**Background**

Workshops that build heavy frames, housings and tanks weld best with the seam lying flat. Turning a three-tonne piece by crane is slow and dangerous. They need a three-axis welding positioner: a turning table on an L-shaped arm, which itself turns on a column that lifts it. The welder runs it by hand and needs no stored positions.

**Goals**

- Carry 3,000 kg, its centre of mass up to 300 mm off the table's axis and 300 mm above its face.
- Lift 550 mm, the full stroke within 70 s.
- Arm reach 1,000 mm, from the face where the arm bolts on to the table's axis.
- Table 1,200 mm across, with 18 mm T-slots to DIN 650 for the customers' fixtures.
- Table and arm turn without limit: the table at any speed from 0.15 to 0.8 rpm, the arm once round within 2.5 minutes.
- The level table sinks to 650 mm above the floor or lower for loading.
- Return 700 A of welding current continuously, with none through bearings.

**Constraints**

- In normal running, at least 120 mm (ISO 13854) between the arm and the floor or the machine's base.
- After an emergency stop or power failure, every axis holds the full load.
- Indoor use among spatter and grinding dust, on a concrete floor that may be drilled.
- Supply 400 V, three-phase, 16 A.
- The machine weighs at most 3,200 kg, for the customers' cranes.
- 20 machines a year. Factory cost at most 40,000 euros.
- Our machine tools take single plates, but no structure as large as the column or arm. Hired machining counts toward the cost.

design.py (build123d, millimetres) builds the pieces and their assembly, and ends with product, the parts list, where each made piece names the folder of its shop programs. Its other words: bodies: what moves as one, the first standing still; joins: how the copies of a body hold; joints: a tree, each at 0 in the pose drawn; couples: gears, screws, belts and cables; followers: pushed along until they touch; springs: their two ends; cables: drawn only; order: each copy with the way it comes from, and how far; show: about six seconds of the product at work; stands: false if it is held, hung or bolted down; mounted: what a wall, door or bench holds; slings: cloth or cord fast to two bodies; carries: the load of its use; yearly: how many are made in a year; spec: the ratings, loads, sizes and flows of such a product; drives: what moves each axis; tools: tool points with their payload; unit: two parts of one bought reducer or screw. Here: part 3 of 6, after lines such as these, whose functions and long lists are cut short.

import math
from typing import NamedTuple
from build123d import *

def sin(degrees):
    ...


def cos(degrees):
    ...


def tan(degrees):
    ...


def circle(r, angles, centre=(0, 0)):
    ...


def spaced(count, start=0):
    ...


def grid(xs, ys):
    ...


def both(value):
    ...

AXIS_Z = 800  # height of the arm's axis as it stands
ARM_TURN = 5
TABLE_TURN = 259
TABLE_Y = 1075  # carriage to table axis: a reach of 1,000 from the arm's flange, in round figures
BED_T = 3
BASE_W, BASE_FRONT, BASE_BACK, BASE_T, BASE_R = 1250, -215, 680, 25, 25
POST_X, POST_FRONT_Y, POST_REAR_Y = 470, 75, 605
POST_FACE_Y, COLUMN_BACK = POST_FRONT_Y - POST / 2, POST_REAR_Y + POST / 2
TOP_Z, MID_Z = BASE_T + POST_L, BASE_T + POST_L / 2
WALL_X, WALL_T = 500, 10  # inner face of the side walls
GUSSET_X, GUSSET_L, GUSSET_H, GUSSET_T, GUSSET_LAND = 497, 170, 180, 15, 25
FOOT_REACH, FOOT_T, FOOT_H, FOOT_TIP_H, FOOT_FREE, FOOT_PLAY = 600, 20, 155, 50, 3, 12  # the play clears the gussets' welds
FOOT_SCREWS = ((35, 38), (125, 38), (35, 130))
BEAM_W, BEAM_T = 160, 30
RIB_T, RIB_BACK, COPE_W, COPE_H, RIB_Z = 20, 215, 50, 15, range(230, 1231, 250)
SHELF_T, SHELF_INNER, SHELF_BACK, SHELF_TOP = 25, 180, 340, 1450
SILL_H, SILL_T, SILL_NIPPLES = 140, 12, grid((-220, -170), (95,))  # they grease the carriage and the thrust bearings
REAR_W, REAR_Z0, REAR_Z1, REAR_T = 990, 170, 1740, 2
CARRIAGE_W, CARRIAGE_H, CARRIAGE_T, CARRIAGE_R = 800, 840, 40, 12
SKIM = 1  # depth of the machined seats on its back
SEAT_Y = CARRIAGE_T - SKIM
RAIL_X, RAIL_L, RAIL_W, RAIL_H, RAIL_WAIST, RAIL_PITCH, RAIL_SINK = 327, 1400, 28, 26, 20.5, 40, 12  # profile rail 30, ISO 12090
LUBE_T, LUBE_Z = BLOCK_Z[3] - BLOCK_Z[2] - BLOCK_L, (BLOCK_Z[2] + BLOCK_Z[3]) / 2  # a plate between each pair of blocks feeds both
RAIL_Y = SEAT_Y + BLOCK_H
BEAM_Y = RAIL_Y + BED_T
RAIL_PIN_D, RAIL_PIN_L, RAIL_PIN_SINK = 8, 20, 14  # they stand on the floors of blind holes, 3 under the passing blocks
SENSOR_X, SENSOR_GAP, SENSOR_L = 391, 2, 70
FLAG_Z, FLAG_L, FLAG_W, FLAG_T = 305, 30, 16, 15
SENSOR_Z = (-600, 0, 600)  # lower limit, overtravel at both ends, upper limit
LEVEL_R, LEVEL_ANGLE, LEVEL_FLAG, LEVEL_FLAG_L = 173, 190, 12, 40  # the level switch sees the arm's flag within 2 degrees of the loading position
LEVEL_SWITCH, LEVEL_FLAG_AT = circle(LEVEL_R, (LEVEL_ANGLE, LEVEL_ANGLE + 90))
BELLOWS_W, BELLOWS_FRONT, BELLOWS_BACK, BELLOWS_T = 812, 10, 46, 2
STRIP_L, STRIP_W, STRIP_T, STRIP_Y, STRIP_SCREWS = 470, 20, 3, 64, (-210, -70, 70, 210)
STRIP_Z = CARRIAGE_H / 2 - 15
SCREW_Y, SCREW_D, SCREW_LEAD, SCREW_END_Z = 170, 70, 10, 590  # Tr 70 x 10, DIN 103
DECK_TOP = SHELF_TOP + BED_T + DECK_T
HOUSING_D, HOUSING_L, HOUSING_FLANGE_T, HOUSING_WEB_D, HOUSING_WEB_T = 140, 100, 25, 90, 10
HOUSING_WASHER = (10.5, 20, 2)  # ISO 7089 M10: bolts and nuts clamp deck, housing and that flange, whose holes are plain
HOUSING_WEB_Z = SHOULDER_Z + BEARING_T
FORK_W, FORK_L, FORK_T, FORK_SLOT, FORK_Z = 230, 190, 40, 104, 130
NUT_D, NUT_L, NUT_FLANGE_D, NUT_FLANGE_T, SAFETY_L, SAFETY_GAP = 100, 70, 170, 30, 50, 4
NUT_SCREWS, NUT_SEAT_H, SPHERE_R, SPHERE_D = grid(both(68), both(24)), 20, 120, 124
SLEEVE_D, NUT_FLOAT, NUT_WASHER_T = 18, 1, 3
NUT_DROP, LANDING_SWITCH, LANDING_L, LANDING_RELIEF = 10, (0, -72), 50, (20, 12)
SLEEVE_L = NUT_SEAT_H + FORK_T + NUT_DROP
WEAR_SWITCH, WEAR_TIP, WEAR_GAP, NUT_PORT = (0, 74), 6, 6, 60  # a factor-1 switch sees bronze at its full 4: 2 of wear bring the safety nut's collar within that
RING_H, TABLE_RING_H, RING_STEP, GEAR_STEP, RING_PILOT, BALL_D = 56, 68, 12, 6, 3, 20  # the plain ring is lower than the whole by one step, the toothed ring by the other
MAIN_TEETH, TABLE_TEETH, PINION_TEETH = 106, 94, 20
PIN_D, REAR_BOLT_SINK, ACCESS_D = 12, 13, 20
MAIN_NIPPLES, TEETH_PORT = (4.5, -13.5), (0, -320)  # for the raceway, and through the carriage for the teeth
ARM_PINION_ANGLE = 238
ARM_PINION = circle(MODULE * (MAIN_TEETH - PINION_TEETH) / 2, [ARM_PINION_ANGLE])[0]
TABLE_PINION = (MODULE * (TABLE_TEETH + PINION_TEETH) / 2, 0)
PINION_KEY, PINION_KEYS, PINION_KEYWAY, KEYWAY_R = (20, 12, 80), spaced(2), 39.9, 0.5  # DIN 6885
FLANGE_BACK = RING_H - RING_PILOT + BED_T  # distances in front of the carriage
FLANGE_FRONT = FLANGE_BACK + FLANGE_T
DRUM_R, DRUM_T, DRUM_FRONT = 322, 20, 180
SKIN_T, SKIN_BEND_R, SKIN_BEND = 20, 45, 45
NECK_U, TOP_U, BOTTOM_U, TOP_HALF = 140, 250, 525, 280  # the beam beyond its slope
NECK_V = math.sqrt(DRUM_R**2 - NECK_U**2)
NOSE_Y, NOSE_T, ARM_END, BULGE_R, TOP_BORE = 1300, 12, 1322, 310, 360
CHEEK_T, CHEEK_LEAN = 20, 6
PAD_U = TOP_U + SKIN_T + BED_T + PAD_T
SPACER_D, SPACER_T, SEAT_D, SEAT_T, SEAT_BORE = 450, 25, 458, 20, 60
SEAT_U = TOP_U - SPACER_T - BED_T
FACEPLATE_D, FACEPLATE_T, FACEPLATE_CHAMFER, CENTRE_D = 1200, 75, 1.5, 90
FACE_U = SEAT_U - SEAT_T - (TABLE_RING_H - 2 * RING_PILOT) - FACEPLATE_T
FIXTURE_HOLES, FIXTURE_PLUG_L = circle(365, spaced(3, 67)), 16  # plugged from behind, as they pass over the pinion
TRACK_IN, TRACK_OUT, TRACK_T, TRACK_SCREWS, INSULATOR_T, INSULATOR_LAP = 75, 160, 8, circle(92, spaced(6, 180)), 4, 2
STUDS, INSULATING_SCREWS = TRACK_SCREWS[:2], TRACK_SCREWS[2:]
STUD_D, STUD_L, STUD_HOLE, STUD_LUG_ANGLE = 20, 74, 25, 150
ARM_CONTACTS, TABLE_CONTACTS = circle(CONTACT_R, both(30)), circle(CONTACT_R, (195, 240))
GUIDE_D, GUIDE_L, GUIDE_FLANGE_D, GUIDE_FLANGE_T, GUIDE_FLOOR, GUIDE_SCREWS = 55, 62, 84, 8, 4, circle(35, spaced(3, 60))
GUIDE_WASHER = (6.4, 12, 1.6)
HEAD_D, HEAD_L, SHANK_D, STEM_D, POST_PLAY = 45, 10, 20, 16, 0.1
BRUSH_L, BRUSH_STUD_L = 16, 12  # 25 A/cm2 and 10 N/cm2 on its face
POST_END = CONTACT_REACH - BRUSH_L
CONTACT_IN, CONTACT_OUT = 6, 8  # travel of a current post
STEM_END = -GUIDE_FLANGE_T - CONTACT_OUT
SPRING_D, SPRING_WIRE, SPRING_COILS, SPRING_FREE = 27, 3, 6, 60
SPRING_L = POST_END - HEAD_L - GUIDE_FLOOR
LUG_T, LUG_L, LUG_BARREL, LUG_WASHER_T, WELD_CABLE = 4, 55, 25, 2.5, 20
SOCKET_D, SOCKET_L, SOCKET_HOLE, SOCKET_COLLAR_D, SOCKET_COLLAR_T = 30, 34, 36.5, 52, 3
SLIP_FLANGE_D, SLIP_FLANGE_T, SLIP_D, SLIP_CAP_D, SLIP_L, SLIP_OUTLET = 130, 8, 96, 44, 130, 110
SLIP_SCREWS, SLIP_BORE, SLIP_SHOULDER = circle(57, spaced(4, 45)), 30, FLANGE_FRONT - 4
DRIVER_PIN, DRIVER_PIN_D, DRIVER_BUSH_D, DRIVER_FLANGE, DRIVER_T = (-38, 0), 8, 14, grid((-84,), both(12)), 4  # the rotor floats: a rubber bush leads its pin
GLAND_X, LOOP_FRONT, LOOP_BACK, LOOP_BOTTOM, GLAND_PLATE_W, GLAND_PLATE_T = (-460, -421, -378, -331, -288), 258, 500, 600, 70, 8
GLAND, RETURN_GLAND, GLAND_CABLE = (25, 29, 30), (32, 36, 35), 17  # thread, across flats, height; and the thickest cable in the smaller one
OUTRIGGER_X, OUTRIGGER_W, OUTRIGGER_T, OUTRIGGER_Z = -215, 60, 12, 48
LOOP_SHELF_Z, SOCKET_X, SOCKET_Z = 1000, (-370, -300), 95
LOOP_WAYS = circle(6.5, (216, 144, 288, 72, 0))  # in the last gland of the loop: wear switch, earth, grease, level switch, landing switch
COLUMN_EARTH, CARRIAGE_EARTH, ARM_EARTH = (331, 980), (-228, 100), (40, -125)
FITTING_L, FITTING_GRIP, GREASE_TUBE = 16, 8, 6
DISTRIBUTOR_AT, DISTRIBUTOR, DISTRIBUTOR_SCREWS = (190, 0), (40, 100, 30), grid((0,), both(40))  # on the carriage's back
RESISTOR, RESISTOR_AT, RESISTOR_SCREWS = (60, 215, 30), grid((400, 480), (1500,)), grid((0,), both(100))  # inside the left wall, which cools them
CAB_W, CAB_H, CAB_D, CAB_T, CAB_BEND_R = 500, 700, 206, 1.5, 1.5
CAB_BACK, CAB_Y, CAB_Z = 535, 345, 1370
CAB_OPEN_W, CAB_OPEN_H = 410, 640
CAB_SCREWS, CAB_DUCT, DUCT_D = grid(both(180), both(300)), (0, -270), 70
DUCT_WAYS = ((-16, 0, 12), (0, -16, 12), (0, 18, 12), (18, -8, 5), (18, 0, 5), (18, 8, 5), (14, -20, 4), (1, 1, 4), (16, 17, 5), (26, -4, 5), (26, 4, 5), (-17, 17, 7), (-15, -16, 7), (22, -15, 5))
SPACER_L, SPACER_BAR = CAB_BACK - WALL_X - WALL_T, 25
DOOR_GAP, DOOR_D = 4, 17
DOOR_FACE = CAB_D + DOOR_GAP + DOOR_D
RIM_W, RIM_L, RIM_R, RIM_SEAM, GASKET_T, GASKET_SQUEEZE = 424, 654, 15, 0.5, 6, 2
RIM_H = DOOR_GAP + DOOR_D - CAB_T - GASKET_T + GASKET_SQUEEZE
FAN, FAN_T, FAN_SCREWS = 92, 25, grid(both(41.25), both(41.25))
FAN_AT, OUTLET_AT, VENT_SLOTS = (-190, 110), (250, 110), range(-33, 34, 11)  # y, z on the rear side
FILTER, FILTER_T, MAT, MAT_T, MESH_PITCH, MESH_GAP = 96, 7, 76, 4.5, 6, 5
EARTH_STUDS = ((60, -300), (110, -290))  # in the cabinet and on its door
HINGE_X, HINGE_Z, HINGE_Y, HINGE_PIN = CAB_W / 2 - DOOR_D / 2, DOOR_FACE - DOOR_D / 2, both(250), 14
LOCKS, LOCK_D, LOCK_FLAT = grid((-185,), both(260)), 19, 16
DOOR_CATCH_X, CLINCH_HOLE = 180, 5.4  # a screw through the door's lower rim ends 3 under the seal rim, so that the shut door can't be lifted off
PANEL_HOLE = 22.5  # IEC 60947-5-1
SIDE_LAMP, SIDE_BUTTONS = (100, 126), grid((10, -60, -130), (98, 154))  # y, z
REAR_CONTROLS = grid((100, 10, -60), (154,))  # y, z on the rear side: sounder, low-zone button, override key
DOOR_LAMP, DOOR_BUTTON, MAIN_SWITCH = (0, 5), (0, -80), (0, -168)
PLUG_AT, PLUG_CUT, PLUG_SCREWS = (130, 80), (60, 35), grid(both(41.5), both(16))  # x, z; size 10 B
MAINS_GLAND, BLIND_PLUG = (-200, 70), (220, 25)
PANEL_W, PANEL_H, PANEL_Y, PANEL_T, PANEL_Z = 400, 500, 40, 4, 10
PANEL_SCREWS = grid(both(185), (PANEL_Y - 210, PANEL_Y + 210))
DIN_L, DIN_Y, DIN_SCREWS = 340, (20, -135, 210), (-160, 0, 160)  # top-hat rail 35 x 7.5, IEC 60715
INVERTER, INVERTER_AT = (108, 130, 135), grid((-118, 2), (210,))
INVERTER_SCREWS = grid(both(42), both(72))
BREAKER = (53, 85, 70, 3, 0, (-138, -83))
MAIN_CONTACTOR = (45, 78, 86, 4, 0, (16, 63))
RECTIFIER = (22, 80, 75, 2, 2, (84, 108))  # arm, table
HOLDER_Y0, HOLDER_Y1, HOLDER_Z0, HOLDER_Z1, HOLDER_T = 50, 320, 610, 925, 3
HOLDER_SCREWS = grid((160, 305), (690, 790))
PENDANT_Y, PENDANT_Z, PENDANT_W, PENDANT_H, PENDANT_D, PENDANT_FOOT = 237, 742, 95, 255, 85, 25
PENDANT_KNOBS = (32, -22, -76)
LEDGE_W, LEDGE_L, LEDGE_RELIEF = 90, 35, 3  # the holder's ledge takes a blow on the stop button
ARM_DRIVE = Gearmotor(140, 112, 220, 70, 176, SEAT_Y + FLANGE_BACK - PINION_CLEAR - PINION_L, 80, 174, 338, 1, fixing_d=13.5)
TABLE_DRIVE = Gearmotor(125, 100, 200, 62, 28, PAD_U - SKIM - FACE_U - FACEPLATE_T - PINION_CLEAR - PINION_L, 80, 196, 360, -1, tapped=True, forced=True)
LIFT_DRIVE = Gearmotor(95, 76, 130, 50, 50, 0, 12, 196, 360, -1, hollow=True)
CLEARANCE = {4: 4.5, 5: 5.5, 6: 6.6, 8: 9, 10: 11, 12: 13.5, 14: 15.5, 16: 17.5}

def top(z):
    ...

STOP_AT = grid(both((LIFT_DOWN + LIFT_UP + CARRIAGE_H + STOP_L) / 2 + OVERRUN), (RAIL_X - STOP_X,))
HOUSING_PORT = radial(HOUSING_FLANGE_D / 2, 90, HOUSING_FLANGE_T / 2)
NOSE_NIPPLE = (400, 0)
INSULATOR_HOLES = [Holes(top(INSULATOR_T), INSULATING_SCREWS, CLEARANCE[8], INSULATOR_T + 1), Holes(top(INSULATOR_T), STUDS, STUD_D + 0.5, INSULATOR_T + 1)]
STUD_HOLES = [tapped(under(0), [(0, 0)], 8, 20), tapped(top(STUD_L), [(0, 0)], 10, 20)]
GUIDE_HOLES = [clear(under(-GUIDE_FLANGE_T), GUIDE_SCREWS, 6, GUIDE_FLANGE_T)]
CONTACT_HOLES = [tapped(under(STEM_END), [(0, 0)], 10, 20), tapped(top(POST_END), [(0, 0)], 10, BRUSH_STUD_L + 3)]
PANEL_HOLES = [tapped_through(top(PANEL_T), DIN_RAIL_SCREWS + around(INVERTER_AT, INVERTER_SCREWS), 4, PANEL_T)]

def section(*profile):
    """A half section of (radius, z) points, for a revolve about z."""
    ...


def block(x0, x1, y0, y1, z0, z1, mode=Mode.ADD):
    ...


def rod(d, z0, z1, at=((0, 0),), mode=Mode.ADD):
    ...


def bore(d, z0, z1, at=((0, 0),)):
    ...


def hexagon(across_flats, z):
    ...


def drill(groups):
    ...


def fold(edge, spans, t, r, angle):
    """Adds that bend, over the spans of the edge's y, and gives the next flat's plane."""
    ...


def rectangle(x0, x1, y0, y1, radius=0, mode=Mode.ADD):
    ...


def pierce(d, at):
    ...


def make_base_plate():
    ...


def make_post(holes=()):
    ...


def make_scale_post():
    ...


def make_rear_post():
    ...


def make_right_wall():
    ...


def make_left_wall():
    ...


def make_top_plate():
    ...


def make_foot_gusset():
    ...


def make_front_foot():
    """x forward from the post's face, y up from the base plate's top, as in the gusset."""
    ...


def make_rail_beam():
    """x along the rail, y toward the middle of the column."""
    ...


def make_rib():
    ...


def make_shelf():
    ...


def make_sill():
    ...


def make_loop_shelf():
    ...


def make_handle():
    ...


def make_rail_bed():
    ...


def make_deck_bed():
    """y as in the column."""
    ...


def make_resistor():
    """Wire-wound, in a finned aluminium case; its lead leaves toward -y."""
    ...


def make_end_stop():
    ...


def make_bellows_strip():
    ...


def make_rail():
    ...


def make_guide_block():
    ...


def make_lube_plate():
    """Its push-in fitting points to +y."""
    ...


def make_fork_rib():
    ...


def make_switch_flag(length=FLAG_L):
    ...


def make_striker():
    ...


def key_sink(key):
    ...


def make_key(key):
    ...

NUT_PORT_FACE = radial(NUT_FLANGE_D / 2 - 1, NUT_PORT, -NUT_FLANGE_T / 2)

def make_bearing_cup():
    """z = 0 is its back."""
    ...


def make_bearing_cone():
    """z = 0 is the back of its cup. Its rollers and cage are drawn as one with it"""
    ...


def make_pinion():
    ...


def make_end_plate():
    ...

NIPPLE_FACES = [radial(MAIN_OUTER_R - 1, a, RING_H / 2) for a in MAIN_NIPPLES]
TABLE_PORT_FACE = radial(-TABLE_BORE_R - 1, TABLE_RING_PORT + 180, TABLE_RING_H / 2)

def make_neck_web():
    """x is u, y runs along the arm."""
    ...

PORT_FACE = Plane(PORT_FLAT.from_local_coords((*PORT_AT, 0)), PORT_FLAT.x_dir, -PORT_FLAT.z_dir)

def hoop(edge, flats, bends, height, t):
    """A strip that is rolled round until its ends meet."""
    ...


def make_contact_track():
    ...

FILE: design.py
def make_track_insulator():
    with BuildPart() as insulator:
        with BuildSketch():
            Circle(TRACK_OUT + INSULATOR_LAP)
            Circle(TRACK_IN - INSULATOR_LAP, mode=Mode.SUBTRACT)
        extrude(amount=INSULATOR_T)
        drill(INSULATOR_HOLES)
    return insulator.part


def make_track_stud():
    """Leads the current from the track through the carriage, with air all round it."""
    with BuildPart() as stud:
        rod(STUD_D, 0, STUD_L)
        drill(STUD_HOLES)
    return stud.part


def guide_outside():
    r = GUIDE_D / 2
    return [(r - 1, GUIDE_L), (r, GUIDE_L - 1), (r, 0), (GUIDE_FLANGE_D / 2, 0), (GUIDE_FLANGE_D / 2, -GUIDE_FLANGE_T)]


def guide_inside():
    return [(HEAD_D / 2 + 1, GUIDE_L), (HEAD_D / 2, GUIDE_L - 1), (HEAD_D / 2, GUIDE_FLOOR), (STEM_D / 2, GUIDE_FLOOR), (STEM_D / 2, -GUIDE_FLANGE_T)]


def make_post_guide():
    """z = 0 is its flange's seat, +z toward the track."""
    with BuildPart() as guide:
        revolve(section(*guide_outside(), *reversed(guide_inside())), Axis.Z)
        drill(GUIDE_HOLES)
    return guide.part


def contact_outside():
    head, stem, step = (HEAD_D - POST_PLAY) / 2, (STEM_D - POST_PLAY) / 2, GUIDE_FLOOR + CONTACT_IN
    return [(stem - 0.5, STEM_END), (stem, STEM_END + 0.5), (stem, step), (SHANK_D / 2, step), (SHANK_D / 2, POST_END - HEAD_L),
            (head, POST_END - HEAD_L), (head, POST_END - 1), (head - 1, POST_END)]


def make_current_post():
    with BuildPart() as post:
        revolve(section((0, STEM_END), *contact_outside(), (0, POST_END)), Axis.Z)
        drill(CONTACT_HOLES)
    return post.part


def make_brush():
    """z = 0 is its seat on the post."""
    r = HEAD_D / 2 - 0.2
    with BuildPart() as brush:
        revolve(section(*shank(10, BRUSH_STUD_L), (5, 0), (r, 0), (r, BRUSH_L - 1), (r - 1, BRUSH_L), (0, BRUSH_L)), Axis.Z)
    return brush.part


def make_contact_spring():
    with BuildPart() as spring:
        rod(SPRING_D, 0, SPRING_L)
        bore(SPRING_D - 2 * SPRING_WIRE, 0, SPRING_L)
    return spring.part


def make_cable_lug():
    """Its palm lies on z = 0, its barrel points to +x."""
    with BuildPart() as lug:
        with BuildSketch():
            SlotCenterToCenter(10, 25)
            rectangle(0, 24, *both(10))
            pierce(10.5, [(0, 0)])
        extrude(amount=LUG_T)
        with Locations(Plane((0, 0, LUG_BARREL / 2), x_dir=(0, 1, 0), z_dir=(1, 0, 0))):
            rod(LUG_BARREL, 20, LUG_L)
            bore(WELD_CABLE + 0.5, 28, LUG_L)
    return lug.part


def make_slip_ring_stator():
    with BuildPart() as stator:
        rod(SLIP_FLANGE_D, 0, SLIP_FLANGE_T)
        rod(36, 0, SLIP_OUTLET - 15)
        rod(60, SLIP_FLANGE_T + 14, SLIP_SHOULDER - 10)  # the stack of rings
        bore(16, 0, 30)
        bore(CLEARANCE[6], 0, SLIP_FLANGE_T, SLIP_SCREWS)
    return stator.part


def make_slip_ring_rotor():
    with BuildPart() as rotor:
        rod(SLIP_D, SLIP_FLANGE_T + 2, SLIP_SHOULDER)
        rod(SLIP_CAP_D, SLIP_SHOULDER, SLIP_L)
        rod(DRIVER_PIN_D, SLIP_SHOULDER, SLIP_SHOULDER + 14, [DRIVER_PIN])
        with Locations(Plane((0, 0, SLIP_OUTLET), x_dir=(0, 1, 0), z_dir=(1, 0, 0))):
            rod(24, 0, SLIP_D / 2)
        bore(36.1, 0, SLIP_OUTLET - 14)
        bore(62, SLIP_FLANGE_T + 13, SLIP_SHOULDER - 9)
    return rotor.part


def make_slip_ring_driver():
    with BuildPart() as driver:
        with BuildSketch():
            rectangle(DRIVER_FLANGE[0][0] - 10, -SLIP_CAP_D / 2 - 4, -22, 22, 3)
            pierce(CLEARANCE[6], DRIVER_FLANGE)
            pierce(DRIVER_BUSH_D, [DRIVER_PIN])
        extrude(amount=DRIVER_T)
    return driver.part


def make_driver_bush():
    with BuildPart() as bush:
        rod(DRIVER_BUSH_D + 6, DRIVER_T, DRIVER_T + 2)
        rod(DRIVER_BUSH_D + 2, -2, 0)  # the lip that is pushed through
        rod(DRIVER_BUSH_D + 0.4, 0, DRIVER_T)
        bore(DRIVER_PIN_D - 0.4, -2, DRIVER_T + 2)
    return bush.part


def make_welding_socket():
    with BuildPart() as socket:
        rod(40, 0, 14)
        rod(SOCKET_D, -SOCKET_L, 0)
        bore(13, -8, 14)
    return socket.part


def make_socket_body():
    """Shrouds the socket and lines the sill's hole; z = 0 is the sill's face."""
    with BuildPart() as body:
        rod(SOCKET_COLLAR_D, 0, SOCKET_COLLAR_T + 18)
        rod(SOCKET_HOLE - 0.5, 0.5 - SILL_T, 0)
        bore(40.2, SOCKET_COLLAR_T, SOCKET_COLLAR_T + 18)
        bore(SOCKET_D + 0.2, -SILL_T, SOCKET_COLLAR_T)
    return body.part


# ---------------------------------------------------------------- cabinet
CAB_FLAT = CAB_W - 2 * (CAB_T + CAB_BEND_R)
CAB_WRAP_H = CAB_H - 2 * CAB_T
CAB_SIDE = CAB_D - 2 * CAB_T - CAB_BEND_R
CAB_EDGES = [Plane((s * CAB_FLAT / 2, 0, 0), x_dir=(s, 0, 0), z_dir=(0, 0, 1)) for s in (1, -1)]
STANDOFF_HOLE = 8.7


def cabinet_back():
    with BuildSketch() as sketch:
        Rectangle(CAB_FLAT, CAB_WRAP_H)
        pierce(CLEARANCE[8], CAB_SCREWS)
        pierce(STANDOFF_HOLE, PANEL_SCREWS)
        pierce(DUCT_D, [CAB_DUCT])
    return sketch.sketch


def air_slots():
    pierce(CLEARANCE[4], FAN_SCREWS)
    with Locations(*grid((0,), VENT_SLOTS)):
        SlotOverall(66, 7, mode=Mode.SUBTRACT)


def cabinet_side(controls):
    with BuildSketch() as sketch:
        rectangle(0, CAB_SIDE, *both(CAB_WRAP_H / 2))
        if controls:
            pierce(PANEL_HOLE, [(z - CAB_T - CAB_BEND_R, y) for y, z in (SIDE_LAMP, *SIDE_BUTTONS)])
        else:
            with Locations(*[(z - CAB_T - CAB_BEND_R, -y) for y, z in (FAN_AT, OUTLET_AT)]):
                air_slots()
            pierce(PANEL_HOLE, [(z - CAB_T - CAB_BEND_R, -y) for y, z in REAR_CONTROLS])
    return sketch.sketch


def make_cabinet_shell():
    with BuildPart() as shell:
        extrude(cabinet_back(), CAB_T)
        for edge, controls in zip(CAB_EDGES, (True, False)):
            side = fold(edge, [both(CAB_WRAP_H / 2)], CAB_T, CAB_BEND_R, 90)
            extrude(side * cabinet_side(controls), CAB_T)
    return shell.part


def cabinet_end():
    with BuildSketch() as sketch:
        rectangle(*both(CAB_W / 2), 0, CAB_D - CAB_T)
        fillet(sketch.vertices().group_by(Axis.Y)[0], CAB_T + CAB_BEND_R)
    return sketch.sketch


def make_cabinet_roof():
    with BuildPart() as roof:
        extrude(cabinet_end(), CAB_T)
    return roof.part


def make_cabinet_floor():
    x, y = PLUG_AT
    with BuildPart() as floor:
        with BuildSketch():
            add(cabinet_end())
            rectangle(x - PLUG_CUT[0] / 2, x + PLUG_CUT[0] / 2, y - PLUG_CUT[1] / 2, y + PLUG_CUT[1] / 2, 2, Mode.SUBTRACT)
            pierce(CLEARANCE[4], [(x + dx, y + dy) for dx, dy in PLUG_SCREWS])
            pierce(25.5, [MAINS_GLAND, BLIND_PLUG])
        extrude(amount=CAB_T)
    return floor.part


def make_cabinet_frame():
    with BuildPart() as frame:
        with BuildSketch():
            Rectangle(CAB_W, CAB_H)
            RectangleRounded(CAB_OPEN_W, CAB_OPEN_H, 5, mode=Mode.SUBTRACT)
        extrude(amount=CAB_T)
    return frame.part


DOOR_FLAT = (CAB_FLAT, CAB_H - 2 * (CAB_T + CAB_BEND_R))
DOOR_RIM, DOOR_RELIEF = DOOR_D - CAB_T - CAB_BEND_R, 1
# Each rim's edge and half length
DOOR_EDGES = [(Plane((x * DOOR_FLAT[0] / 2, y * DOOR_FLAT[1] / 2, 0), x_dir=(x, y, 0), z_dir=(0, 0, 1)), DOOR_FLAT[1 if x else 0] / 2 - DOOR_RELIEF) for x, y in ((1, 0), (-1, 0), (0, 1), (0, -1))]


def door_face():
    """Seen from inside."""
    with BuildSketch() as sketch:
        Rectangle(*DOOR_FLAT)
        with Locations(*grid(both(DOOR_FLAT[0] / 2), both(DOOR_FLAT[1] / 2))):
            Rectangle(2 * DOOR_RELIEF, 2 * DOOR_RELIEF, mode=Mode.SUBTRACT)
        pierce(PANEL_HOLE, [DOOR_LAMP, DOOR_BUTTON, MAIN_SWITCH])
        with Locations(*[(-x, y) for x, y in LOCKS]):
            add(lock_outline(0.2, 0), mode=Mode.SUBTRACT)
    return sketch.sketch


def door_rim(edge, half):
    with BuildSketch() as sketch:
        rectangle(0, DOOR_RIM, *both(half))
        if edge.x_dir.Y < -0.5:
            pierce(CLINCH_HOLE, [(DOOR_RIM / 2, -DOOR_CATCH_X)])
    return sketch.sketch


def make_door():
    with BuildPart() as door:
        extrude(door_face(), CAB_T)
        for edge, half in DOOR_EDGES:
            extrude(fold(edge, [both(half)], CAB_T, CAB_BEND_R, 90) * door_rim(edge, half), CAB_T)
    return door.part


def make_clinch_nut():
    with BuildPart() as nut:
        rod(7.9, 0, 2)
        rod(CLINCH_HOLE, -0.9, 0)
        bore(4, -0.9, 2)
    return nut.part


RIM_START = Plane((RIM_SEAM, -RIM_L / 2, RIM_H / 2), x_dir=(1, 0, 0), z_dir=(0, 1, 0))
RIM_SIDES = (RIM_W - 2 * (RIM_R + CAB_T), RIM_L - 2 * (RIM_R + CAB_T))
RIM_FLATS = (RIM_SIDES[0] / 2 - RIM_SEAM, RIM_SIDES[1], *RIM_SIDES, RIM_SIDES[0] / 2)


def make_seal_rim():
    return hoop(RIM_START, RIM_FLATS, [(RIM_R, 90)] * 4, RIM_H, CAB_T)


def make_door_seal():
    """Drawn at its free thickness; the rim presses it in by a third."""
    with BuildPart() as seal:
        with BuildSketch():
            RectangleRounded(RIM_W + 8, RIM_L + 8, RIM_R + 5)
            RectangleRounded(RIM_W - 12, RIM_L - 12, RIM_R - 5, mode=Mode.SUBTRACT)
        extrude(amount=-GASKET_T)
    return seal.part


def make_cabinet_fan():
    """Frame, motor and blades as one"""
    with BuildPart() as fan:
        with BuildSketch():
            RectangleRounded(FAN, FAN, 5)
            pierce(FAN - 3, [(0, 0)])
            pierce(CLEARANCE[4], FAN_SCREWS)
        extrude(amount=FAN_T)
        rod(36, 1, FAN_T)
        with PolarLocations(31, 4), Locations((0, 0, FAN_T - 1)):
            Box(29, 4, 2)
        with PolarLocations(29, 7), Locations(Location((0, 0, 12), (40, 0, 0))):
            Box(27, 20, 1.2)
    return fan.part


def make_filter_grille():
    with BuildPart() as grille:
        with BuildSketch():
            RectangleRounded(FILTER, FILTER, 6)
            air_slots()
        extrude(amount=FILTER_T)
        block(*both(MAT / 2), *both(MAT / 2), 0, MAT_T, Mode.SUBTRACT)
    return grille.part


def make_filter_mat():
    """Metal, as welding sparks reach it. Its layers of fine mesh are drawn as one coarse layer"""
    with BuildPart() as mat:
        with BuildSketch():
            Rectangle(MAT, MAT)
            with GridLocations(MESH_PITCH, MESH_PITCH, MAT // MESH_PITCH, MAT // MESH_PITCH):
                Rectangle(MESH_GAP, MESH_GAP, mode=Mode.SUBTRACT)
        extrude(amount=MAT_T)
    return mat.part


def make_earth_stud():
    """Its flange stays bare, and seats the whole ring of the terminal."""
    with BuildPart() as stud:
        rod(14, 0, 1)
        rod(6, 0, 12)
    return stud.part


def make_earth_terminal():
    with BuildPart() as terminal:
        with BuildSketch():
            Circle(6)
            rectangle(0, 14, -3, 3)
            pierce(6.4, [(0, 0)])
        extrude(amount=1)
        with Locations(Plane((0, 0, 3), x_dir=(0, 1, 0), z_dir=(1, 0, 0))):
            rod(6, 10, 22)
            bore(4.2, 14, 22)
    return terminal.part


def make_hinge_hook():
    """The fixed half of a concealed lift-off hinge; its pin points up along -z, +y is toward the door."""
    foot = CAB_D - HINGE_Z
    with BuildPart() as hook:
        rod(8, 0, 20)
        rod(4.9, -HINGE_PIN, 0)
        chamfer(hook.edges().group_by(Axis.Z)[0], 0.8)
        block(-22, 0, -3, 3, 0, 20)
        block(-22, -15, foot, 3, 0, 20)
    return hook.part


def make_hinge_knuckle():
    skin = DOOR_FACE - CAB_T - HINGE_Z
    with BuildPart() as knuckle:
        rod(8, -20, 0)
        block(-4, 4, 0, skin, -20, 0)
        bore(5, -HINGE_PIN - 1, 0)
    return knuckle.part

def lock_outline(play, z):
    with BuildSketch(top(z)) as sketch:
        Circle((LOCK_D + play) / 2)
        Rectangle(2 * LOCK_D, LOCK_FLAT + play, mode=Mode.INTERSECT)
    return sketch.sketch


LOCK_GRIP, CAM_T, CAM_SQUARE = DOOR_FACE - CAB_D + CAB_T, 3, 7


def make_lock_barrel():
    with BuildPart() as barrel:
        revolve(section((0, 0), (12, 0), (12, 1.5), (10, 3), (0, 3)), Axis.Z)
        extrude(lock_outline(0, 0), 0.2 - LOCK_GRIP)
        bore(13.1, -LOCK_GRIP, 3)
        bore(16.1, 1, 3)
    return barrel.part


def make_lock_plug():
    with BuildPart() as plug:
        rod(13, -LOCK_GRIP, 3)
        rod(16, 1.1, 3)
        block(*both(CAM_SQUARE / 2), *both(CAM_SQUARE / 2), 0.2 - LOCK_GRIP - CAM_T, -LOCK_GRIP)
        block(-4, 4, -1, 1, -6, 3, Mode.SUBTRACT)
        bore(5, -LOCK_GRIP - CAM_T, 9 - LOCK_GRIP)
    return plug.part


def make_lock_cam():
    with BuildPart() as cam:
        with BuildSketch():
            with Locations((-13.5, 0)):
                SlotOverall(43, 15)
            Rectangle(CAM_SQUARE + 0.1, CAM_SQUARE + 0.1, mode=Mode.SUBTRACT)
        extrude(amount=-CAM_T)
        with BuildSketch(Plane.YZ.offset(-10)):  # a ramp of 15 degrees on the leading edge draws the door onto its seal
            Polygon((-1.5, 0), (7.5, -9 * tan(15)), (7.5, 0), align=None)
        extrude(amount=-26, mode=Mode.SUBTRACT)
    return cam.part


def make_cabinet_spacer():
    with BuildPart() as spacer:
        rod(SPACER_BAR, 0, SPACER_L)
        bore(CLEARANCE[8], 0, SPACER_L)
    return spacer.part


def make_duct_sleeve():
    """Its membrane closes round each cable; the shank is 0.8 over its holes."""
    length = CAB_T + SPACER_L + WALL_T
    with BuildPart() as sleeve:
        rod(DUCT_D + 12, 0, 3)
        rod(DUCT_D + 0.8, -length - 4, 0)
        bore(DUCT_D - 8, -length - 4, 0)
        for x, y, d in DUCT_WAYS:
            bore(d, 0, 3, [(x, y)])
    return sleeve.part


def make_mounting_panel():
    with BuildPart() as panel:
        with BuildSketch():
            rectangle(*both(PANEL_W / 2), PANEL_Y - PANEL_H / 2, PANEL_Y + PANEL_H / 2, 5)
            pierce(CLEARANCE[6], PANEL_SCREWS)
        extrude(amount=PANEL_T)
        drill(PANEL_HOLES)
    return panel.part


def make_standoff():
    with BuildPart() as standoff:
        rod(STANDOFF_HOLE, 0, PANEL_Z)
        bore(6, 0, PANEL_Z)
    return standoff.part


def make_din_rail(length, screws):
    half = [(13.5, 0), (13.5, 6.5), (17.5, 6.5), (17.5, 7.5), (12.5, 7.5), (12.5, 1)]
    with BuildPart() as rail:
        with BuildSketch(Plane.YZ):
            Polygon(*half, *[(-y, z) for y, z in reversed(half)], align=None)
        extrude(amount=length / 2, both=True)
        bore(CLEARANCE[4], 0, 1, grid(screws, (0,)))
    return rail.part


def make_din_device(device):
    """A device whose foot clips over the lips of the rail; z = 0 is the panel."""
    width, height, depth, poles = device[:4]
    shoulder = depth * 0.7
    with BuildPart() as part:
        block(*both(width / 2), *both(height / 2), 4, shoulder)
        block(*both(width / 2), *both(height / 4), shoulder, depth)
        block(*both(width / 2 - 5), -5, 5, depth, depth + 4)
        block(*both(width), -17.5, 17.5, 6.5, 7.5, Mode.SUBTRACT)
        block(*both(width), -16, 16, 0, 6.5, Mode.SUBTRACT)
        bore(4.5, shoulder - 5, shoulder, grid([width * ((k + 0.5) / poles - 0.5) for k in range(poles)], both(height * 0.38)))
    return part.part


def make_inverter():
    width, height, depth = INVERTER
    with BuildPart() as inverter:
        block(*both(width / 2), *both(height / 2 + 14), 0, 3)
        block(*both(width / 2), *both(height / 2), 3, depth)
        for k in range(-4, 5):  # heat sink
            block(11 * k - 3, 11 * k + 3, *both(height / 2), 6, 40, Mode.SUBTRACT)
        block(-35, 35, 0, 50, depth, depth + 5)  # keypad
        bore(CLEARANCE[4], 0, 3, INVERTER_SCREWS)
    return inverter.part


def make_button_head():
    """A 22 mm control; z = 0 is its seat."""
    with BuildPart() as head:
        revolve(section((0, -16), (11, -16), (11, 0), (14.7, 0), (14.7, 9), (13, 11), (11.5, 11), (11.5, 8), (11, 8), (11, 10.5), (0, 11)), Axis.Z)
    return head.part


def make_lamp_head():
    with BuildPart() as head:
        revolve(section((0, -16), (11, -16), (11, 0), (14.5, 0), (14.5, 8), (12, 12), (0, 14)), Axis.Z)
    return head.part


def make_key_head():
    """Without its key, which the fitter keeps."""
    with BuildPart() as head:
        revolve(section((0, -16), (11, -16), (11, 0), (14.7, 0), (14.7, 9), (13, 11), (9, 11), (9, 20), (8, 21), (0, 21)), Axis.Z)
        block(-1, 1, -4, 4, 6, 21, Mode.SUBTRACT)
    return head.part


def make_sounder_head():
    with BuildPart() as head:
        revolve(section((0, -16), (11, -16), (11, 0), (14.7, 0), (14.7, 11), (13, 13), (0, 13)), Axis.Z)
        bore(3, 9, 13, circle(7, spaced(6)))
    return head.part


def make_contact_block(width=28, height=40, depth=46):
    """The ring nut and the contacts behind the panel; z = 0 is the panel's back."""
    with BuildPart() as contacts:
        rod(29, -18, 0)
        block(*both(width / 2), *both(height / 2), -depth, -18)
        bore(22, -17, 0)
    return contacts.part


LEGEND_T = 1.5


def make_legend_plate():
    with BuildPart() as plate:
        with BuildSketch():
            rectangle(-15, 15, 0, 34, 2)
            Circle(15)
            pierce(PANEL_HOLE, [(0, 0)])
        extrude(amount=LEGEND_T)
    return plate.part


def make_switch_plate():
    with BuildPart() as plate:
        with BuildSketch():
            RectangleRounded(50, 50, 6)
        extrude(amount=8)
        rod(22, -16, 0)
    return plate.part


def make_switch_knob():
    with BuildPart() as knob:
        rod(40, 8, 18)
        with BuildSketch(top(18)):
            SlotOverall(44, 16, rotation=90)
        extrude(amount=24)
    return knob.part


def make_plug_base():
    with BuildPart() as base:
        with BuildSketch():
            RectangleRounded(93, 43, 4)
            pierce(CLEARANCE[4], PLUG_SCREWS)
        extrude(amount=4)
        block(-36, 36, -20, 20, 4, 28)
        block(-8, 8, -26, 26, 14, 28)  # locking lever
    return base.part


PLUG_OUTLET = (72, 70)


def make_plug_hood():
    with BuildPart() as hood:
        with BuildSketch(top(28)):
            RectangleRounded(73, 43, 6)
        extrude(amount=62)
        fillet(hood.edges().group_by(Axis.Z)[-1], 5)
        with Locations(Plane((0, 0, PLUG_OUTLET[1]), x_dir=(0, 1, 0), z_dir=(1, 0, 0))):
            rod(30, 30, PLUG_OUTLET[0] - 14)
            rod(22, 30, PLUG_OUTLET[0])
    return hood.part


LEDGE_ROOT = PENDANT_Z - PENDANT_H / 2 + HOLDER_T  # where its bend begins


def holder_plate():
    with BuildSketch() as sketch:
        rectangle(HOLDER_Y0, HOLDER_Y1, HOLDER_Z0, HOLDER_Z1, 5)
        rectangle(PENDANT_Y - LEDGE_W / 2 - LEDGE_RELIEF, PENDANT_Y + LEDGE_W / 2 + LEDGE_RELIEF, HOLDER_Z0, LEDGE_ROOT, mode=Mode.SUBTRACT)
        with Locations(*grid([PENDANT_Y + s * (LEDGE_W + LEDGE_RELIEF) / 2 for s in both(1)], (LEDGE_ROOT,))):
            Rectangle(LEDGE_RELIEF, 2 * LEDGE_RELIEF, mode=Mode.SUBTRACT)
        pierce(CLEARANCE[8], HOLDER_SCREWS)
    return sketch.sketch


def holder_ledge():
    with BuildSketch() as sketch:
        rectangle(0, LEDGE_L, *both(LEDGE_W / 2))
        fillet(sketch.vertices().group_by(Axis.X)[-1], 5)
    return sketch.sketch


def make_pendant_holder():
    """The pendant lies against z = 0."""
    with BuildPart() as holder:
        extrude(holder_plate(), HOLDER_T)
        edge = Plane((PENDANT_Y, LEDGE_ROOT, HOLDER_T), x_dir=(0, -1, 0), z_dir=(0, 0, -1))
        extrude(fold(edge, [both(LEDGE_W / 2)], HOLDER_T, HOLDER_T, 90) * holder_ledge(), HOLDER_T)
    return holder.part


PENDANT_MID, PENDANT_FACE = PENDANT_FOOT + PENDANT_D / 2, PENDANT_FOOT + PENDANT_D
PENDANT_SEATS = [Pos(0, y, PENDANT_FACE - 3) for y in PENDANT_KNOBS] + [Location((-PENDANT_W / 2, y, PENDANT_MID), (0, -90, 0)) for y in PENDANT_KNOBS[:2]]


def make_pendant_case():
    """z = 0 is the face of its magnet feet, y is up."""
    half = PENDANT_H / 2
    with BuildPart() as case:
        with BuildSketch(Plane.XZ.offset(-half)):
            with Locations((0, PENDANT_MID)):
                RectangleRounded(PENDANT_W, PENDANT_D, 14)
        extrude(amount=PENDANT_H)
        for y, height in ((half, 35), (-half + 25, 25)):  # guard collars
            with BuildSketch(Plane.XZ.offset(-y)):
                rectangle(*both(PENDANT_W / 2 + 3), 6, PENDANT_FACE + 6, 8)
            extrude(amount=height)
            rod(18, 0, 6, grid(both(28), (y - height / 2,)))
        block(*both(PENDANT_W / 2 - 14), -half - 1, half + 1, PENDANT_FACE - 3, PENDANT_FACE + 7, Mode.SUBTRACT)
        with Locations(Plane((0, -half, PENDANT_MID), x_dir=(1, 0, 0), z_dir=(0, -1, 0))):
            rod(22, 0, 25)
        with Locations(*PENDANT_SEATS):
            rod(6, 0, 8)  # spindles
    return case.part


def make_pendant_knob():
    with BuildPart() as knob:
        rod(28, 0, 9)
        with BuildSketch(top(9)):
            SlotOverall(26, 8, rotation=90)
        extrude(amount=9)
        bore(6, 0, 8)
    return knob.part


def make_stop_button():
    with BuildPart() as button:
        revolve(section((0, 0), (15, 0), (15, 12), (11, 12), (11, 22), (20, 24), (20, 36), (14, 41), (0, 43)), Axis.Z)
    return button.part


def make_mains_plug():
    with BuildPart() as plug:
        revolve(section((0, 0), (12, 0), (22, 30), (28, 40), (32, 85), (32, 92), (28, 92), (28, 130), (25, 130), (25, 95), (0, 95)), Axis.Z)
        rod(5, 95, 128, circle(13, spaced(5)))
    return plug.part


# ---------------------------------------------------------------- standard parts
CAP_HEAD = {4: (7, 3), 5: (8.5, 4), 6: (10, 5), 8: (13, 6), 10: (16, 8), 12: (18, 10), 14: (21, 12), 16: (24, 14)}  # ISO 4762: head, key
BUTTON_HEAD = {4: (7.6, 2.2, 2.5), 5: (9.5, 2.75, 3), 6: (10.5, 3.3, 4), 8: (14, 4.4, 5)}  # ISO 7380: head, height, key
SUNK_HEAD = {8: (17.92, 5), 16: (33.6, 10)}  # ISO 10642: head, key
HEX_HEAD = {4: (7, 2.8, 3.2), 6: (10, 4, 5.2), 10: (16, 6.4, 8.4), 12: (18, 7.5, 10.8), 20: (30, 12.5, 18)}  # ISO 4017 and 4032: flats, head, nut


def shank(d, length):
    return [(0, -length), (d / 2 - 0.6, -length), (d / 2, 0.6 - length)]


def make_cap_screw(d, length):
    head, key = CAP_HEAD[d]
    with BuildPart() as screw:
        revolve(section(*shank(d, length), (d / 2, 0), (head / 2, 0), (head / 2, 0.9 * d), (0.44 * head, d), (0, d)), Axis.Z)
        extrude(hexagon(key, d), -0.55 * d, mode=Mode.SUBTRACT)
    return screw.part


def make_button_screw(d, length):
    head, height, key = BUTTON_HEAD[d]
    with BuildPart() as screw:
        revolve(section(*shank(d, length), (d / 2, 0), (head / 2, 0), (head / 2, 0.15 * height), (0.45 * head, 0.45 * height), (0.36 * head, 0.78 * height), (0.25 * head, height), (0, height)), Axis.Z)
        extrude(hexagon(key, height), -0.6 * height, mode=Mode.SUBTRACT)
    return screw.part


def make_sunk_screw(d, length):
    head, key = SUNK_HEAD[d]
    with BuildPart() as screw:
        revolve(section(*shank(d, length), (d / 2, (d - head) / 2), (head / 2, 0), (0, 0)), Axis.Z)
        extrude(hexagon(key, 0), -0.4 * d, mode=Mode.SUBTRACT)
    return screw.part


def make_set_screw(d, length):
    with BuildPart() as screw:
        revolve(section(*shank(d, length), (d / 2, 0), (0, 0)), Axis.Z)
        extrude(hexagon(d / 2, 0), -0.4 * d, mode=Mode.SUBTRACT)
    return screw.part


def hex_body(flats, z0, z1):
    extrude(hexagon(flats, z0), z1 - z0)
    r, edge = flats / 2, 0.06 * flats
    for z, way in ((z0, 1), (z1, -1)):
        revolve(section((r, z), (r + 2 * edge, z), (r + 2 * edge, z + way * 1.4 * edge)), Axis.Z, mode=Mode.SUBTRACT)


def make_hex_bolt(d, length):
    with BuildPart() as bolt:
        hex_body(HEX_HEAD[d][0], 0, HEX_HEAD[d][1])
        revolve(section(*shank(d, length), (d / 2, 0), (0, 0)), Axis.Z)
    return bolt.part


def make_nut(d, flats, height):
    with BuildPart() as nut:
        hex_body(flats, 0, height)
        bore(d, 0, height)
    return nut.part


def make_nylon_nut():
    with BuildPart() as nut:  # ISO 10511 M4
        hex_body(HEX_HEAD[4][0], 0, HEX_HEAD[4][2])
        revolve(section((0, 3.2), (3.3, 3.2), (2.8, 5), (0, 5)), Axis.Z)
        bore(4, 0, 5)
    return nut.part


def make_washer(inner_d, outer_d, t):
    with BuildPart() as washer:
        rod(outer_d, 0, t)
        bore(inner_d, 0, t)
    return washer.part


ANCHOR_L = 56


def make_anchor():
    """Drawn from the floor up; 170 more are bonded into the concrete"""
    with BuildPart() as anchor:
        rod(20, 0, ANCHOR_L)
        chamfer(anchor.edges().group_by(Axis.Z)[-1], 1.5)
    return anchor.part


def make_dowel(d, length):
    with BuildPart() as pin:
        rod(d, 0, length)
        chamfer(pin.edges().filter_by(GeomType.CIRCLE), d / 10)
    return pin.part


def make_eye_bolt():
    with BuildPart() as bolt:  # DIN 580 M20
        revolve(section((0, -30), (8.5, -30), (10, -28.5), (10, 0), (20, 0), (20, 6.3), (4.5, 14), (0, 14)), Axis.Z)
        with Locations(Location((0, 0, 35), (90, 0, 0))):
            Torus(28, 8)
    return bolt.part


def make_grease_nipple():
    with BuildPart() as nipple:  # DIN 71412 A
        extrude(hexagon(9, 0), 4)
        revolve(section((0, -5.5), (4, -5.5), (4, 0), (2.4, 4), (2.2, 6), (3.25, 7.5), (3.25, 8.5), (2, 10), (0, 10)), Axis.Z)
    return nipple.part


def make_grease_fitting():
    with BuildPart() as fitting:
        extrude(hexagon(12, 0), 5)
        rod(11, 5, FITTING_L)
        rod(8, -5.5, 0)
        bore(3, -5.5, FITTING_L)
        bore(GREASE_TUBE, FITTING_L - FITTING_GRIP, FITTING_L)
    return fitting.part


def make_gland(d=GLAND_CABLE, ways=((0, 0),), size=GLAND):
    """Without the rubber insert that its cap squeezes onto the cable"""
    thread, flats, height = size
    r, cap_r = thread / 2, flats / 2 - 0.5
    with BuildPart() as gland:
        extrude(hexagon(flats, 0), 7)
        revolve(section((0, -8), (r, -8), (r, 0), (cap_r, 7), (cap_r, height - 7), (r - 2, height), (0, height)), Axis.Z)
        bore(d + 0.5, -8, height, ways)
    return gland.part


def make_blind_plug():
    with BuildPart() as plug:
        revolve(section((0, -8), (12.5, -8), (12.5, 0), (15, 0), (15, 8), (11, 14), (0, 14)), Axis.Z)
    return plug.part


def make_sensor(length=SENSOR_L):
    with BuildPart() as sensor:
        rod(12, 0, length - 6)
        rod(9, length - 6, length)
    return sensor.part


# ---------------------------------------------------------------- places
def place(origin, z=(0, 0, 1), x=(1, 0, 0)):
    return Plane(origin, x_dir=x, z_dir=z).location


def on(frame, points, z=0, flip=False):
    return [frame * Location((x, y, z), (180 if flip else 0, 0, 0)) for x, y in points]


def front(y):
    """Looks toward the viewer at that y: its x is x (or u), its y is z (or v)."""
    return place((0, y, 0), z=(0, -1, 0))


def level(u):
    """On the table's axis at that depth of the arm: x toward the column, z toward the faceplate."""
    return ARM * place((u, -TABLE_Y, 0), z=(-1, 0, 0), x=(0, 1, 0))


def side(x):
    """Looks toward +x at that x: its x is y, its y is z."""
    return place((x, 0, 0), z=(1, 0, 0), x=(0, 1, 0))


def point(frame, x=0, y=0, z=0):
    return tuple(round(c, 3) for c in (frame * Pos(x, y, z)).position)


def way(frame, x=0, y=0, z=1):
    return tuple(round(c, 5) for c in (frame * Pos(x, y, z)).position - frame.position)


FLOOR = Location()
FEET = [place((x, POST_FACE_Y, BASE_T), z=(-1, 0, 0), x=(0, -1, 0)) for x in (-GUSSET_X - GUSSET_T / 2, GUSSET_X + GUSSET_T / 2 + FOOT_T)]
CARRIAGE = Pos(0, 0, AXIS_Z)
ARM = CARRIAGE * Rot(0, ARM_TURN, 0)
TABLE = level(FACE_U) * Rot(0, 0, TABLE_TURN)
CARRIAGE_FACE, FLANGE_FACE = CARRIAGE * front(0), ARM * front(-FLANGE_FRONT)
SKIN = ARM * front(SKIN_T - DRUM_FRONT)
MAIN_RING, TABLE_RING = CARRIAGE * front(RING_PILOT), level(SEAT_U - SEAT_T + RING_PILOT)
BEAMS = [place((s * RAIL_X, BEAM_Y + BEAM_T, MID_Z), z=(0, -1, 0), x=(0, 0, s)) for s in (-1, 1)]
RAILS = [beam * Pos(0, 0, BEAM_T + BED_T) for beam in BEAMS]
LUBE_PLATES = [place((s * RAIL_X, RAIL_Y, AXIS_Z + z), z=(0, -1, 0), x=(0, 0, s)) for z in both(LUBE_Z) for s in both(1)]
SENSORS = [place((-SENSOR_X, CARRIAGE_T + FLAG_T + SENSOR_GAP, MID_Z + z), z=(0, 1, 0)) for z in SENSOR_Z]
SENSOR_NUT_Z = BEAM_Y - CARRIAGE_T - FLAG_T - SENSOR_GAP
ZONE_SENSOR = Pos(2 * SENSOR_X, 0) * SENSORS[1]
LEVEL_TIP = FLANGE_BACK - LEVEL_FLAG_L - SENSOR_GAP
LEVEL_SENSOR = on(CARRIAGE_FACE, [LEVEL_SWITCH], LEVEL_TIP, True)[0]
STOPS = [p for beam in BEAMS for p in on(beam, STOP_AT, BEAM_T)]
STRIPS = [
    Pos(0, STRIP_Y, BASE_T + BELLOWS_T),
    Location((0, STRIP_Y, TOP_Z - BELLOWS_T), (180, 0, 0)),
    *[place((0, CARRIAGE_T + BELLOWS_T, AXIS_Z + z), z=(0, 1, 0)) for z in both(STRIP_Z)],
]
THRUST, NUT = Pos(0, SCREW_Y, DECK_TOP), Pos(0, SCREW_Y, AXIS_Z + FORK_Z - NUT_SEAT_H)
BEARINGS = [THRUST * Location((0, 0, HOUSING_WEB_Z), (180, 0, 0)), THRUST * Pos(0, 0, HOUSING_WEB_Z + HOUSING_WEB_T)]
WEAR_SENSOR = NUT * Pos(*WEAR_SWITCH, -NUT_FLANGE_T - WEAR_TIP)
LANDING_SENSOR = NUT * Pos(*LANDING_SWITCH, NUT_SEAT_H + SENSOR_GAP)
SENSOR_NUTS = [p * Pos(0, 0, z) for p, wall, t in ((ZONE_SENSOR, SENSOR_NUT_Z, BEAM_T), (LEVEL_SENSOR, LEVEL_TIP, CARRIAGE_T), (WEAR_SENSOR, WEAR_TIP, NUT_FLANGE_T)) for z in (wall - 4, wall + t)]
SENSOR_NUTS.append(LANDING_SENSOR * Pos(0, 0, FORK_T - SENSOR_GAP))
LIFT_GEAR = place((0, SCREW_Y, DECK_TOP + HOUSING_FLANGE_T), z=(0, 0, -1), x=(0, 1, 0))
ARM_GEAR = CARRIAGE * front(SEAT_Y) * Pos(*ARM_PINION)
PAD = level(PAD_U) * Pos(*TABLE_PINION)
TABLE_GEAR = PAD * Pos(0, 0, SKIM)
ARM_OUTPUT = ARM_GEAR * Rot(0, 0, ARM_PINION_ANGLE - (ARM_PINION_ANGLE + ARM_TURN) * MAIN_TEETH / PINION_TEETH)
TABLE_OUTPUT = TABLE_GEAR * Rot(0, 0, 180 - TABLE_TURN * TABLE_TEETH / PINION_TEETH)
PINIONS = [ARM_OUTPUT * Pos(0, 0, ARM_DRIVE.shoulder), TABLE_OUTPUT * Pos(0, 0, TABLE_DRIVE.shoulder)]
LIFT_MOTOR, ARM_MOTOR, TABLE_MOTOR = [gear * g.worm.offset(g.motor_at).location for gear, g in ((LIFT_GEAR, LIFT_DRIVE), (ARM_GEAR, ARM_DRIVE), (TABLE_GEAR, TABLE_DRIVE))]
CONTACTS = on(FLANGE_FACE, ARM_CONTACTS, flip=True) + on(level(SEAT_U), TABLE_CONTACTS)
CHEEKS = [ARM * place((NECK_U, 0, s * NECK_V), z=(sin(CHEEK_LEAN), 0, s * cos(CHEEK_LEAN)), x=(cos(CHEEK_LEAN), 0, -s * sin(CHEEK_LEAN))) * Pos(0, 0, -CHEEK_T) for s in (1, -1)]
TRACK_STUDS = on(CARRIAGE_FACE, STUDS, INSULATOR_T, True)
LUGS = [c * Location((0, 0, STEM_END), (180, 0, 0)) for c in CONTACTS] + [p * Location((0, 0, STUD_L), (0, 0, -STUD_LUG_ANGLE)) for p in TRACK_STUDS]
TRACKS = [CARRIAGE_FACE * Pos(0, 0, INSULATOR_T), TABLE * Location((0, 0, -FACEPLATE_T), (180, 0, 0))]
TRACK_SCREW_Z = TRACK_T - 0.54
GLAND_PLATE, LOOP_SHELF = Pos(0, LOOP_FRONT, AXIS_Z + OUTRIGGER_Z + OUTRIGGER_T), Pos(0, LOOP_BACK, LOOP_SHELF_Z)
SOCKETS = [place((x, COLUMN_BACK + SILL_T, SOCKET_Z), z=(0, 1, 0)) for x in SOCKET_X]
CABINET = place((-CAB_BACK, CAB_Y, CAB_Z), z=(-1, 0, 0), x=(0, -1, 0))
CAB_UNDER = CABINET * place((0, -CAB_H / 2, 0), z=(0, -1, 0))  # its y is the cabinet's z
PANEL, DOOR = CABINET * Pos(0, 0, PANEL_Z + PANEL_T), CABINET * Pos(0, 0, DOOR_FACE)
HINGES = [CABINET * place((HINGE_X, y, HINGE_Z), z=(0, -1, 0)) for y in HINGE_Y]
SOUNDER, LOW_BUTTON, OVERRIDE = [CABINET * place((-CAB_W / 2, *at), z=(-1, 0, 0), x=(0, 0, 1)) for at in REAR_CONTROLS]
LAMPS = [CABINET * place((CAB_W / 2, *SIDE_LAMP), z=(1, 0, 0), x=(0, 0, -1)), DOOR * Pos(*DOOR_LAMP)]
BUTTONS = [CABINET * place((CAB_W / 2, y, z), z=(1, 0, 0), x=(0, 0, -1)) for y, z in SIDE_BUTTONS] + [DOOR * Pos(*DOOR_BUTTON), LOW_BUTTON]
PLUG = CAB_UNDER * Pos(*PLUG_AT)
CABINET_FAN = CABINET * place((CAB_T - CAB_W / 2, *FAN_AT), z=(1, 0, 0), x=(0, 1, 0))
FILTERS = [CABINET * place((-CAB_W / 2, *at), z=(-1, 0, 0), x=(0, 0, 1)) for at in (FAN_AT, OUTLET_AT)]
EARTHS = [
    CABINET * Pos(*EARTH_STUDS[0], CAB_T),
    DOOR * place((*EARTH_STUDS[1], -CAB_T), z=(0, 0, -1)),
    side(-WALL_X) * place((*COLUMN_EARTH, 0), x=(0, 1, 0)),
    CARRIAGE_FACE * place((*CARRIAGE_EARTH, -CARRIAGE_T), z=(0, 0, -1), x=(0, 1, 0)),
    FLANGE_FACE * place((*ARM_EARTH, 0), x=(0, 1, 0)),
]
SILL, NOSE, REAR = front(COLUMN_BACK + SILL_T), ARM * front(-NOSE_Y), front(COLUMN_BACK + REAR_T)
NIPPLES = [*[MAIN_RING * face.location for face in NIPPLE_FACES], NOSE * Pos(*NOSE_NIPPLE, NOSE_T), *on(SILL, SILL_NIPPLES, flip=True)]
# Behind the sill's two nipples, on the thrust housing, the load nut, the main ring's teeth, behind the nose's nipple, and on the table's ring
FITTINGS = [*on(SILL, SILL_NIPPLES, SILL_T), THRUST * HOUSING_PORT.location, NUT * NUT_PORT_FACE.location, *on(CARRIAGE_FACE, [TEETH_PORT], -CARRIAGE_T, True),
            *on(NOSE, [NOSE_NIPPLE], flip=True), TABLE_RING * TABLE_PORT_FACE.location]
GREASE_BLOCK = on(CARRIAGE_FACE, [DISTRIBUTOR_AT], -CARRIAGE_T, True)[0]
RESISTORS = on(side(-WALL_X), RESISTOR_AT)
PORT = level(TOP_U) * PORT_FACE.location
DOOR_CATCH = CABINET * place((DOOR_CATCH_X, -CAB_H / 2, DOOR_FACE - DOOR_D + DOOR_RIM / 2), z=(0, -1, 0))
HOLDER = side(-CAB_BACK - HOLDER_T)
PENDANT = place((-CAB_BACK - HOLDER_T, PENDANT_Y, PENDANT_Z), z=(-1, 0, 0), x=(0, -1, 0))
MAINS_PLUG = place((-330, 760, 32), z=(1, 0, 0), x=(0, 1, 0))


def devices(device):
    return on(PANEL, grid(device[5], (DIN_Y[device[4]],)))


def key_place(shaft, key, r, z):
    return shaft * place((r - key_sink(key), 0, z), z=(1, 0, 0), x=(0, 0, 1))


if __name__ == "__main__":
    rear_post, gusset, foot, beam, rib, shelf, stop, strip = make_rear_post(), make_foot_gusset(), make_front_foot(), make_rail_beam(), make_rib(), make_shelf(), make_end_stop(), make_bellows_strip()
    rail, guide_block, fork_rib, flag, striker = make_rail(), make_guide_block(), make_fork_rib(), make_switch_flag(), make_striker()
    pinion, pinion_key, end_plate = make_pinion(), make_key(PINION_KEY), make_end_plate()
    track, post_guide, current_post, spring, lug = make_contact_track(), make_post_guide(), make_current_post(), make_contact_spring(), make_cable_lug()
    anchor, washer, anchor_nut, eye, dowel = make_anchor(), make_washer(21, 37, 3), make_nut(20, *HEX_HEAD[20][::2]), make_eye_bolt(), make_dowel(RAIL_PIN_D, RAIL_PIN_L)
    sensor, sensor_nut, nipple, gland, gland_nut = make_sensor(), make_nut(12, 17, 4), make_grease_nipple(), make_gland(), make_nut(25, 32, 6)
    socket, socket_nut, spacer, standoff, din_rail, inverter = make_welding_socket(), make_nut(30, 36, 8), make_cabinet_spacer(), make_standoff(), make_din_rail(DIN_L, DIN_SCREWS), make_inverter()
    hook, knuckle, barrel, lock_plug, cam, lock_nut = make_hinge_hook(), make_hinge_knuckle(), make_lock_barrel(), make_lock_plug(), make_lock_cam(), make_nut(LOCK_D, 22, 3)
    button, lamp, contacts, legend, knob, small_nut = make_button_head(), make_lamp_head(), make_contact_block(), make_legend_plate(), make_pendant_knob(), make_nylon_nut()
    grille, mat, lug_washer, line_gland = make_filter_grille(), make_filter_mat(), make_washer(10.5, 23, LUG_WASHER_T), make_gland(GREASE_TUBE, LOOP_WAYS)
    return_gland = make_gland(WELD_CABLE, size=RETURN_GLAND)
    rail_bed, deck_bed, lube_plate, fitting, handle, resistor, web = make_rail_bed(), make_deck_bed(), make_lube_plate(), make_grease_fitting(), make_handle(), make_resistor(), make_neck_web()
    cup, cone, sleeve, nut_washer = make_bearing_cup(), make_bearing_cone(), make_washer(13, SLEEVE_D, SLEEVE_L), make_washer(13, 37, NUT_WASHER_T)
    brush, track_stud, socket_body, socket_washer = make_brush(), make_track_stud(), make_socket_body(), make_washer(SOCKET_D + 0.2, SOCKET_COLLAR_D, SOCKET_COLLAR_T)
    pin, fixture_plug, guide_washer = {length: make_dowel(PIN_D, length) for length in (30, 40, 60)}, make_set_screw(16, FIXTURE_PLUG_L), make_washer(*GUIDE_WASHER)
    stud, earth_terminal, earth_washer, earth_nut = make_earth_stud(), make_earth_terminal(), make_washer(6.4, 11, 0.7), make_nut(6, *HEX_HEAD[6][::2])
    breaker, contactor, rectifier = make_din_device(BREAKER), make_din_device(MAIN_CONTACTOR), make_din_device(RECTIFIER)
    cap = {size: make_cap_screw(*size) for size in ((4, 12), (4, 16), (4, 40), (5, 10), (6, 16), (6, 20), (6, 40), (8, 35), (10, 20), (10, 40), (10, 100), (12, 30), (12, 35), (12, 55), (12, 100),
                                                    (14, 40), (14, 90), (16, 45), (16, 65), (16, 90))}
    dome = {size: make_button_screw(*size) for size in ((4, 6), (4, 8), (4, 20), (5, 6), (5, 8), (5, 12), (6, 10), (6, 12), (6, 16), (8, 12), (8, 40))}
    ring_bolt, hatch_bolt, track_screw, end_screw = make_hex_bolt(12, 65), make_hex_bolt(12, 20), make_sunk_screw(8, 25), make_sunk_screw(16, 40)
    gear_bolt, housing_washer, housing_nut = make_hex_bolt(12, 40), make_washer(*HOUSING_WASHER), make_nut(10, *HEX_HEAD[10][::2])

    assembly = Compound(children=[
        FLOOR * make_base_plate(),  # Base plate-1
        Pos(-POST_X, POST_FRONT_Y, BASE_T) * make_scale_post(),  # Scale post-1
        Pos(POST_X, POST_FRONT_Y, BASE_T) * make_post(),  # Front post-1
        *[Location((x, POST_REAR_Y, BASE_T), (0, 0, 180)) * rear_post for x in both(POST_X)],  # Rear post
        side(-WALL_X - WALL_T) * make_left_wall(),  # Left wall-1
        side(WALL_X) * make_right_wall(),  # Right wall-1
        Pos(0, 0, TOP_Z) * make_top_plate(),  # Top plate-1
        *[place((x + GUSSET_T / 2, POST_FACE_Y, BASE_T), z=(-1, 0, 0), x=(0, -1, 0)) * gusset for x in both(GUSSET_X)],  # Foot gusset
        *[p * foot for p in FEET],  # Front foot
        *[p * cap[14, 40] for p in on(FEET[0], FOOT_SCREWS, FOOT_T) + on(FEET[1], FOOT_SCREWS, flip=True)],  # Foot screw
        *[p * beam for p in BEAMS],  # Rail beam
        *[p * rib for z in RIB_Z for p in (Location((0, 0, z + RIB_T), (0, 180, 0)), Pos(0, 0, z))],  # Rib

        *[p * shelf for p in (Location((0, 0, SHELF_TOP), (0, 180, 0)), Pos(0, 0, SHELF_TOP - SHELF_T))],  # Shelf
        SILL * make_sill(),  # Sill-1
        LOOP_SHELF * make_loop_shelf(),  # Loop shelf-1
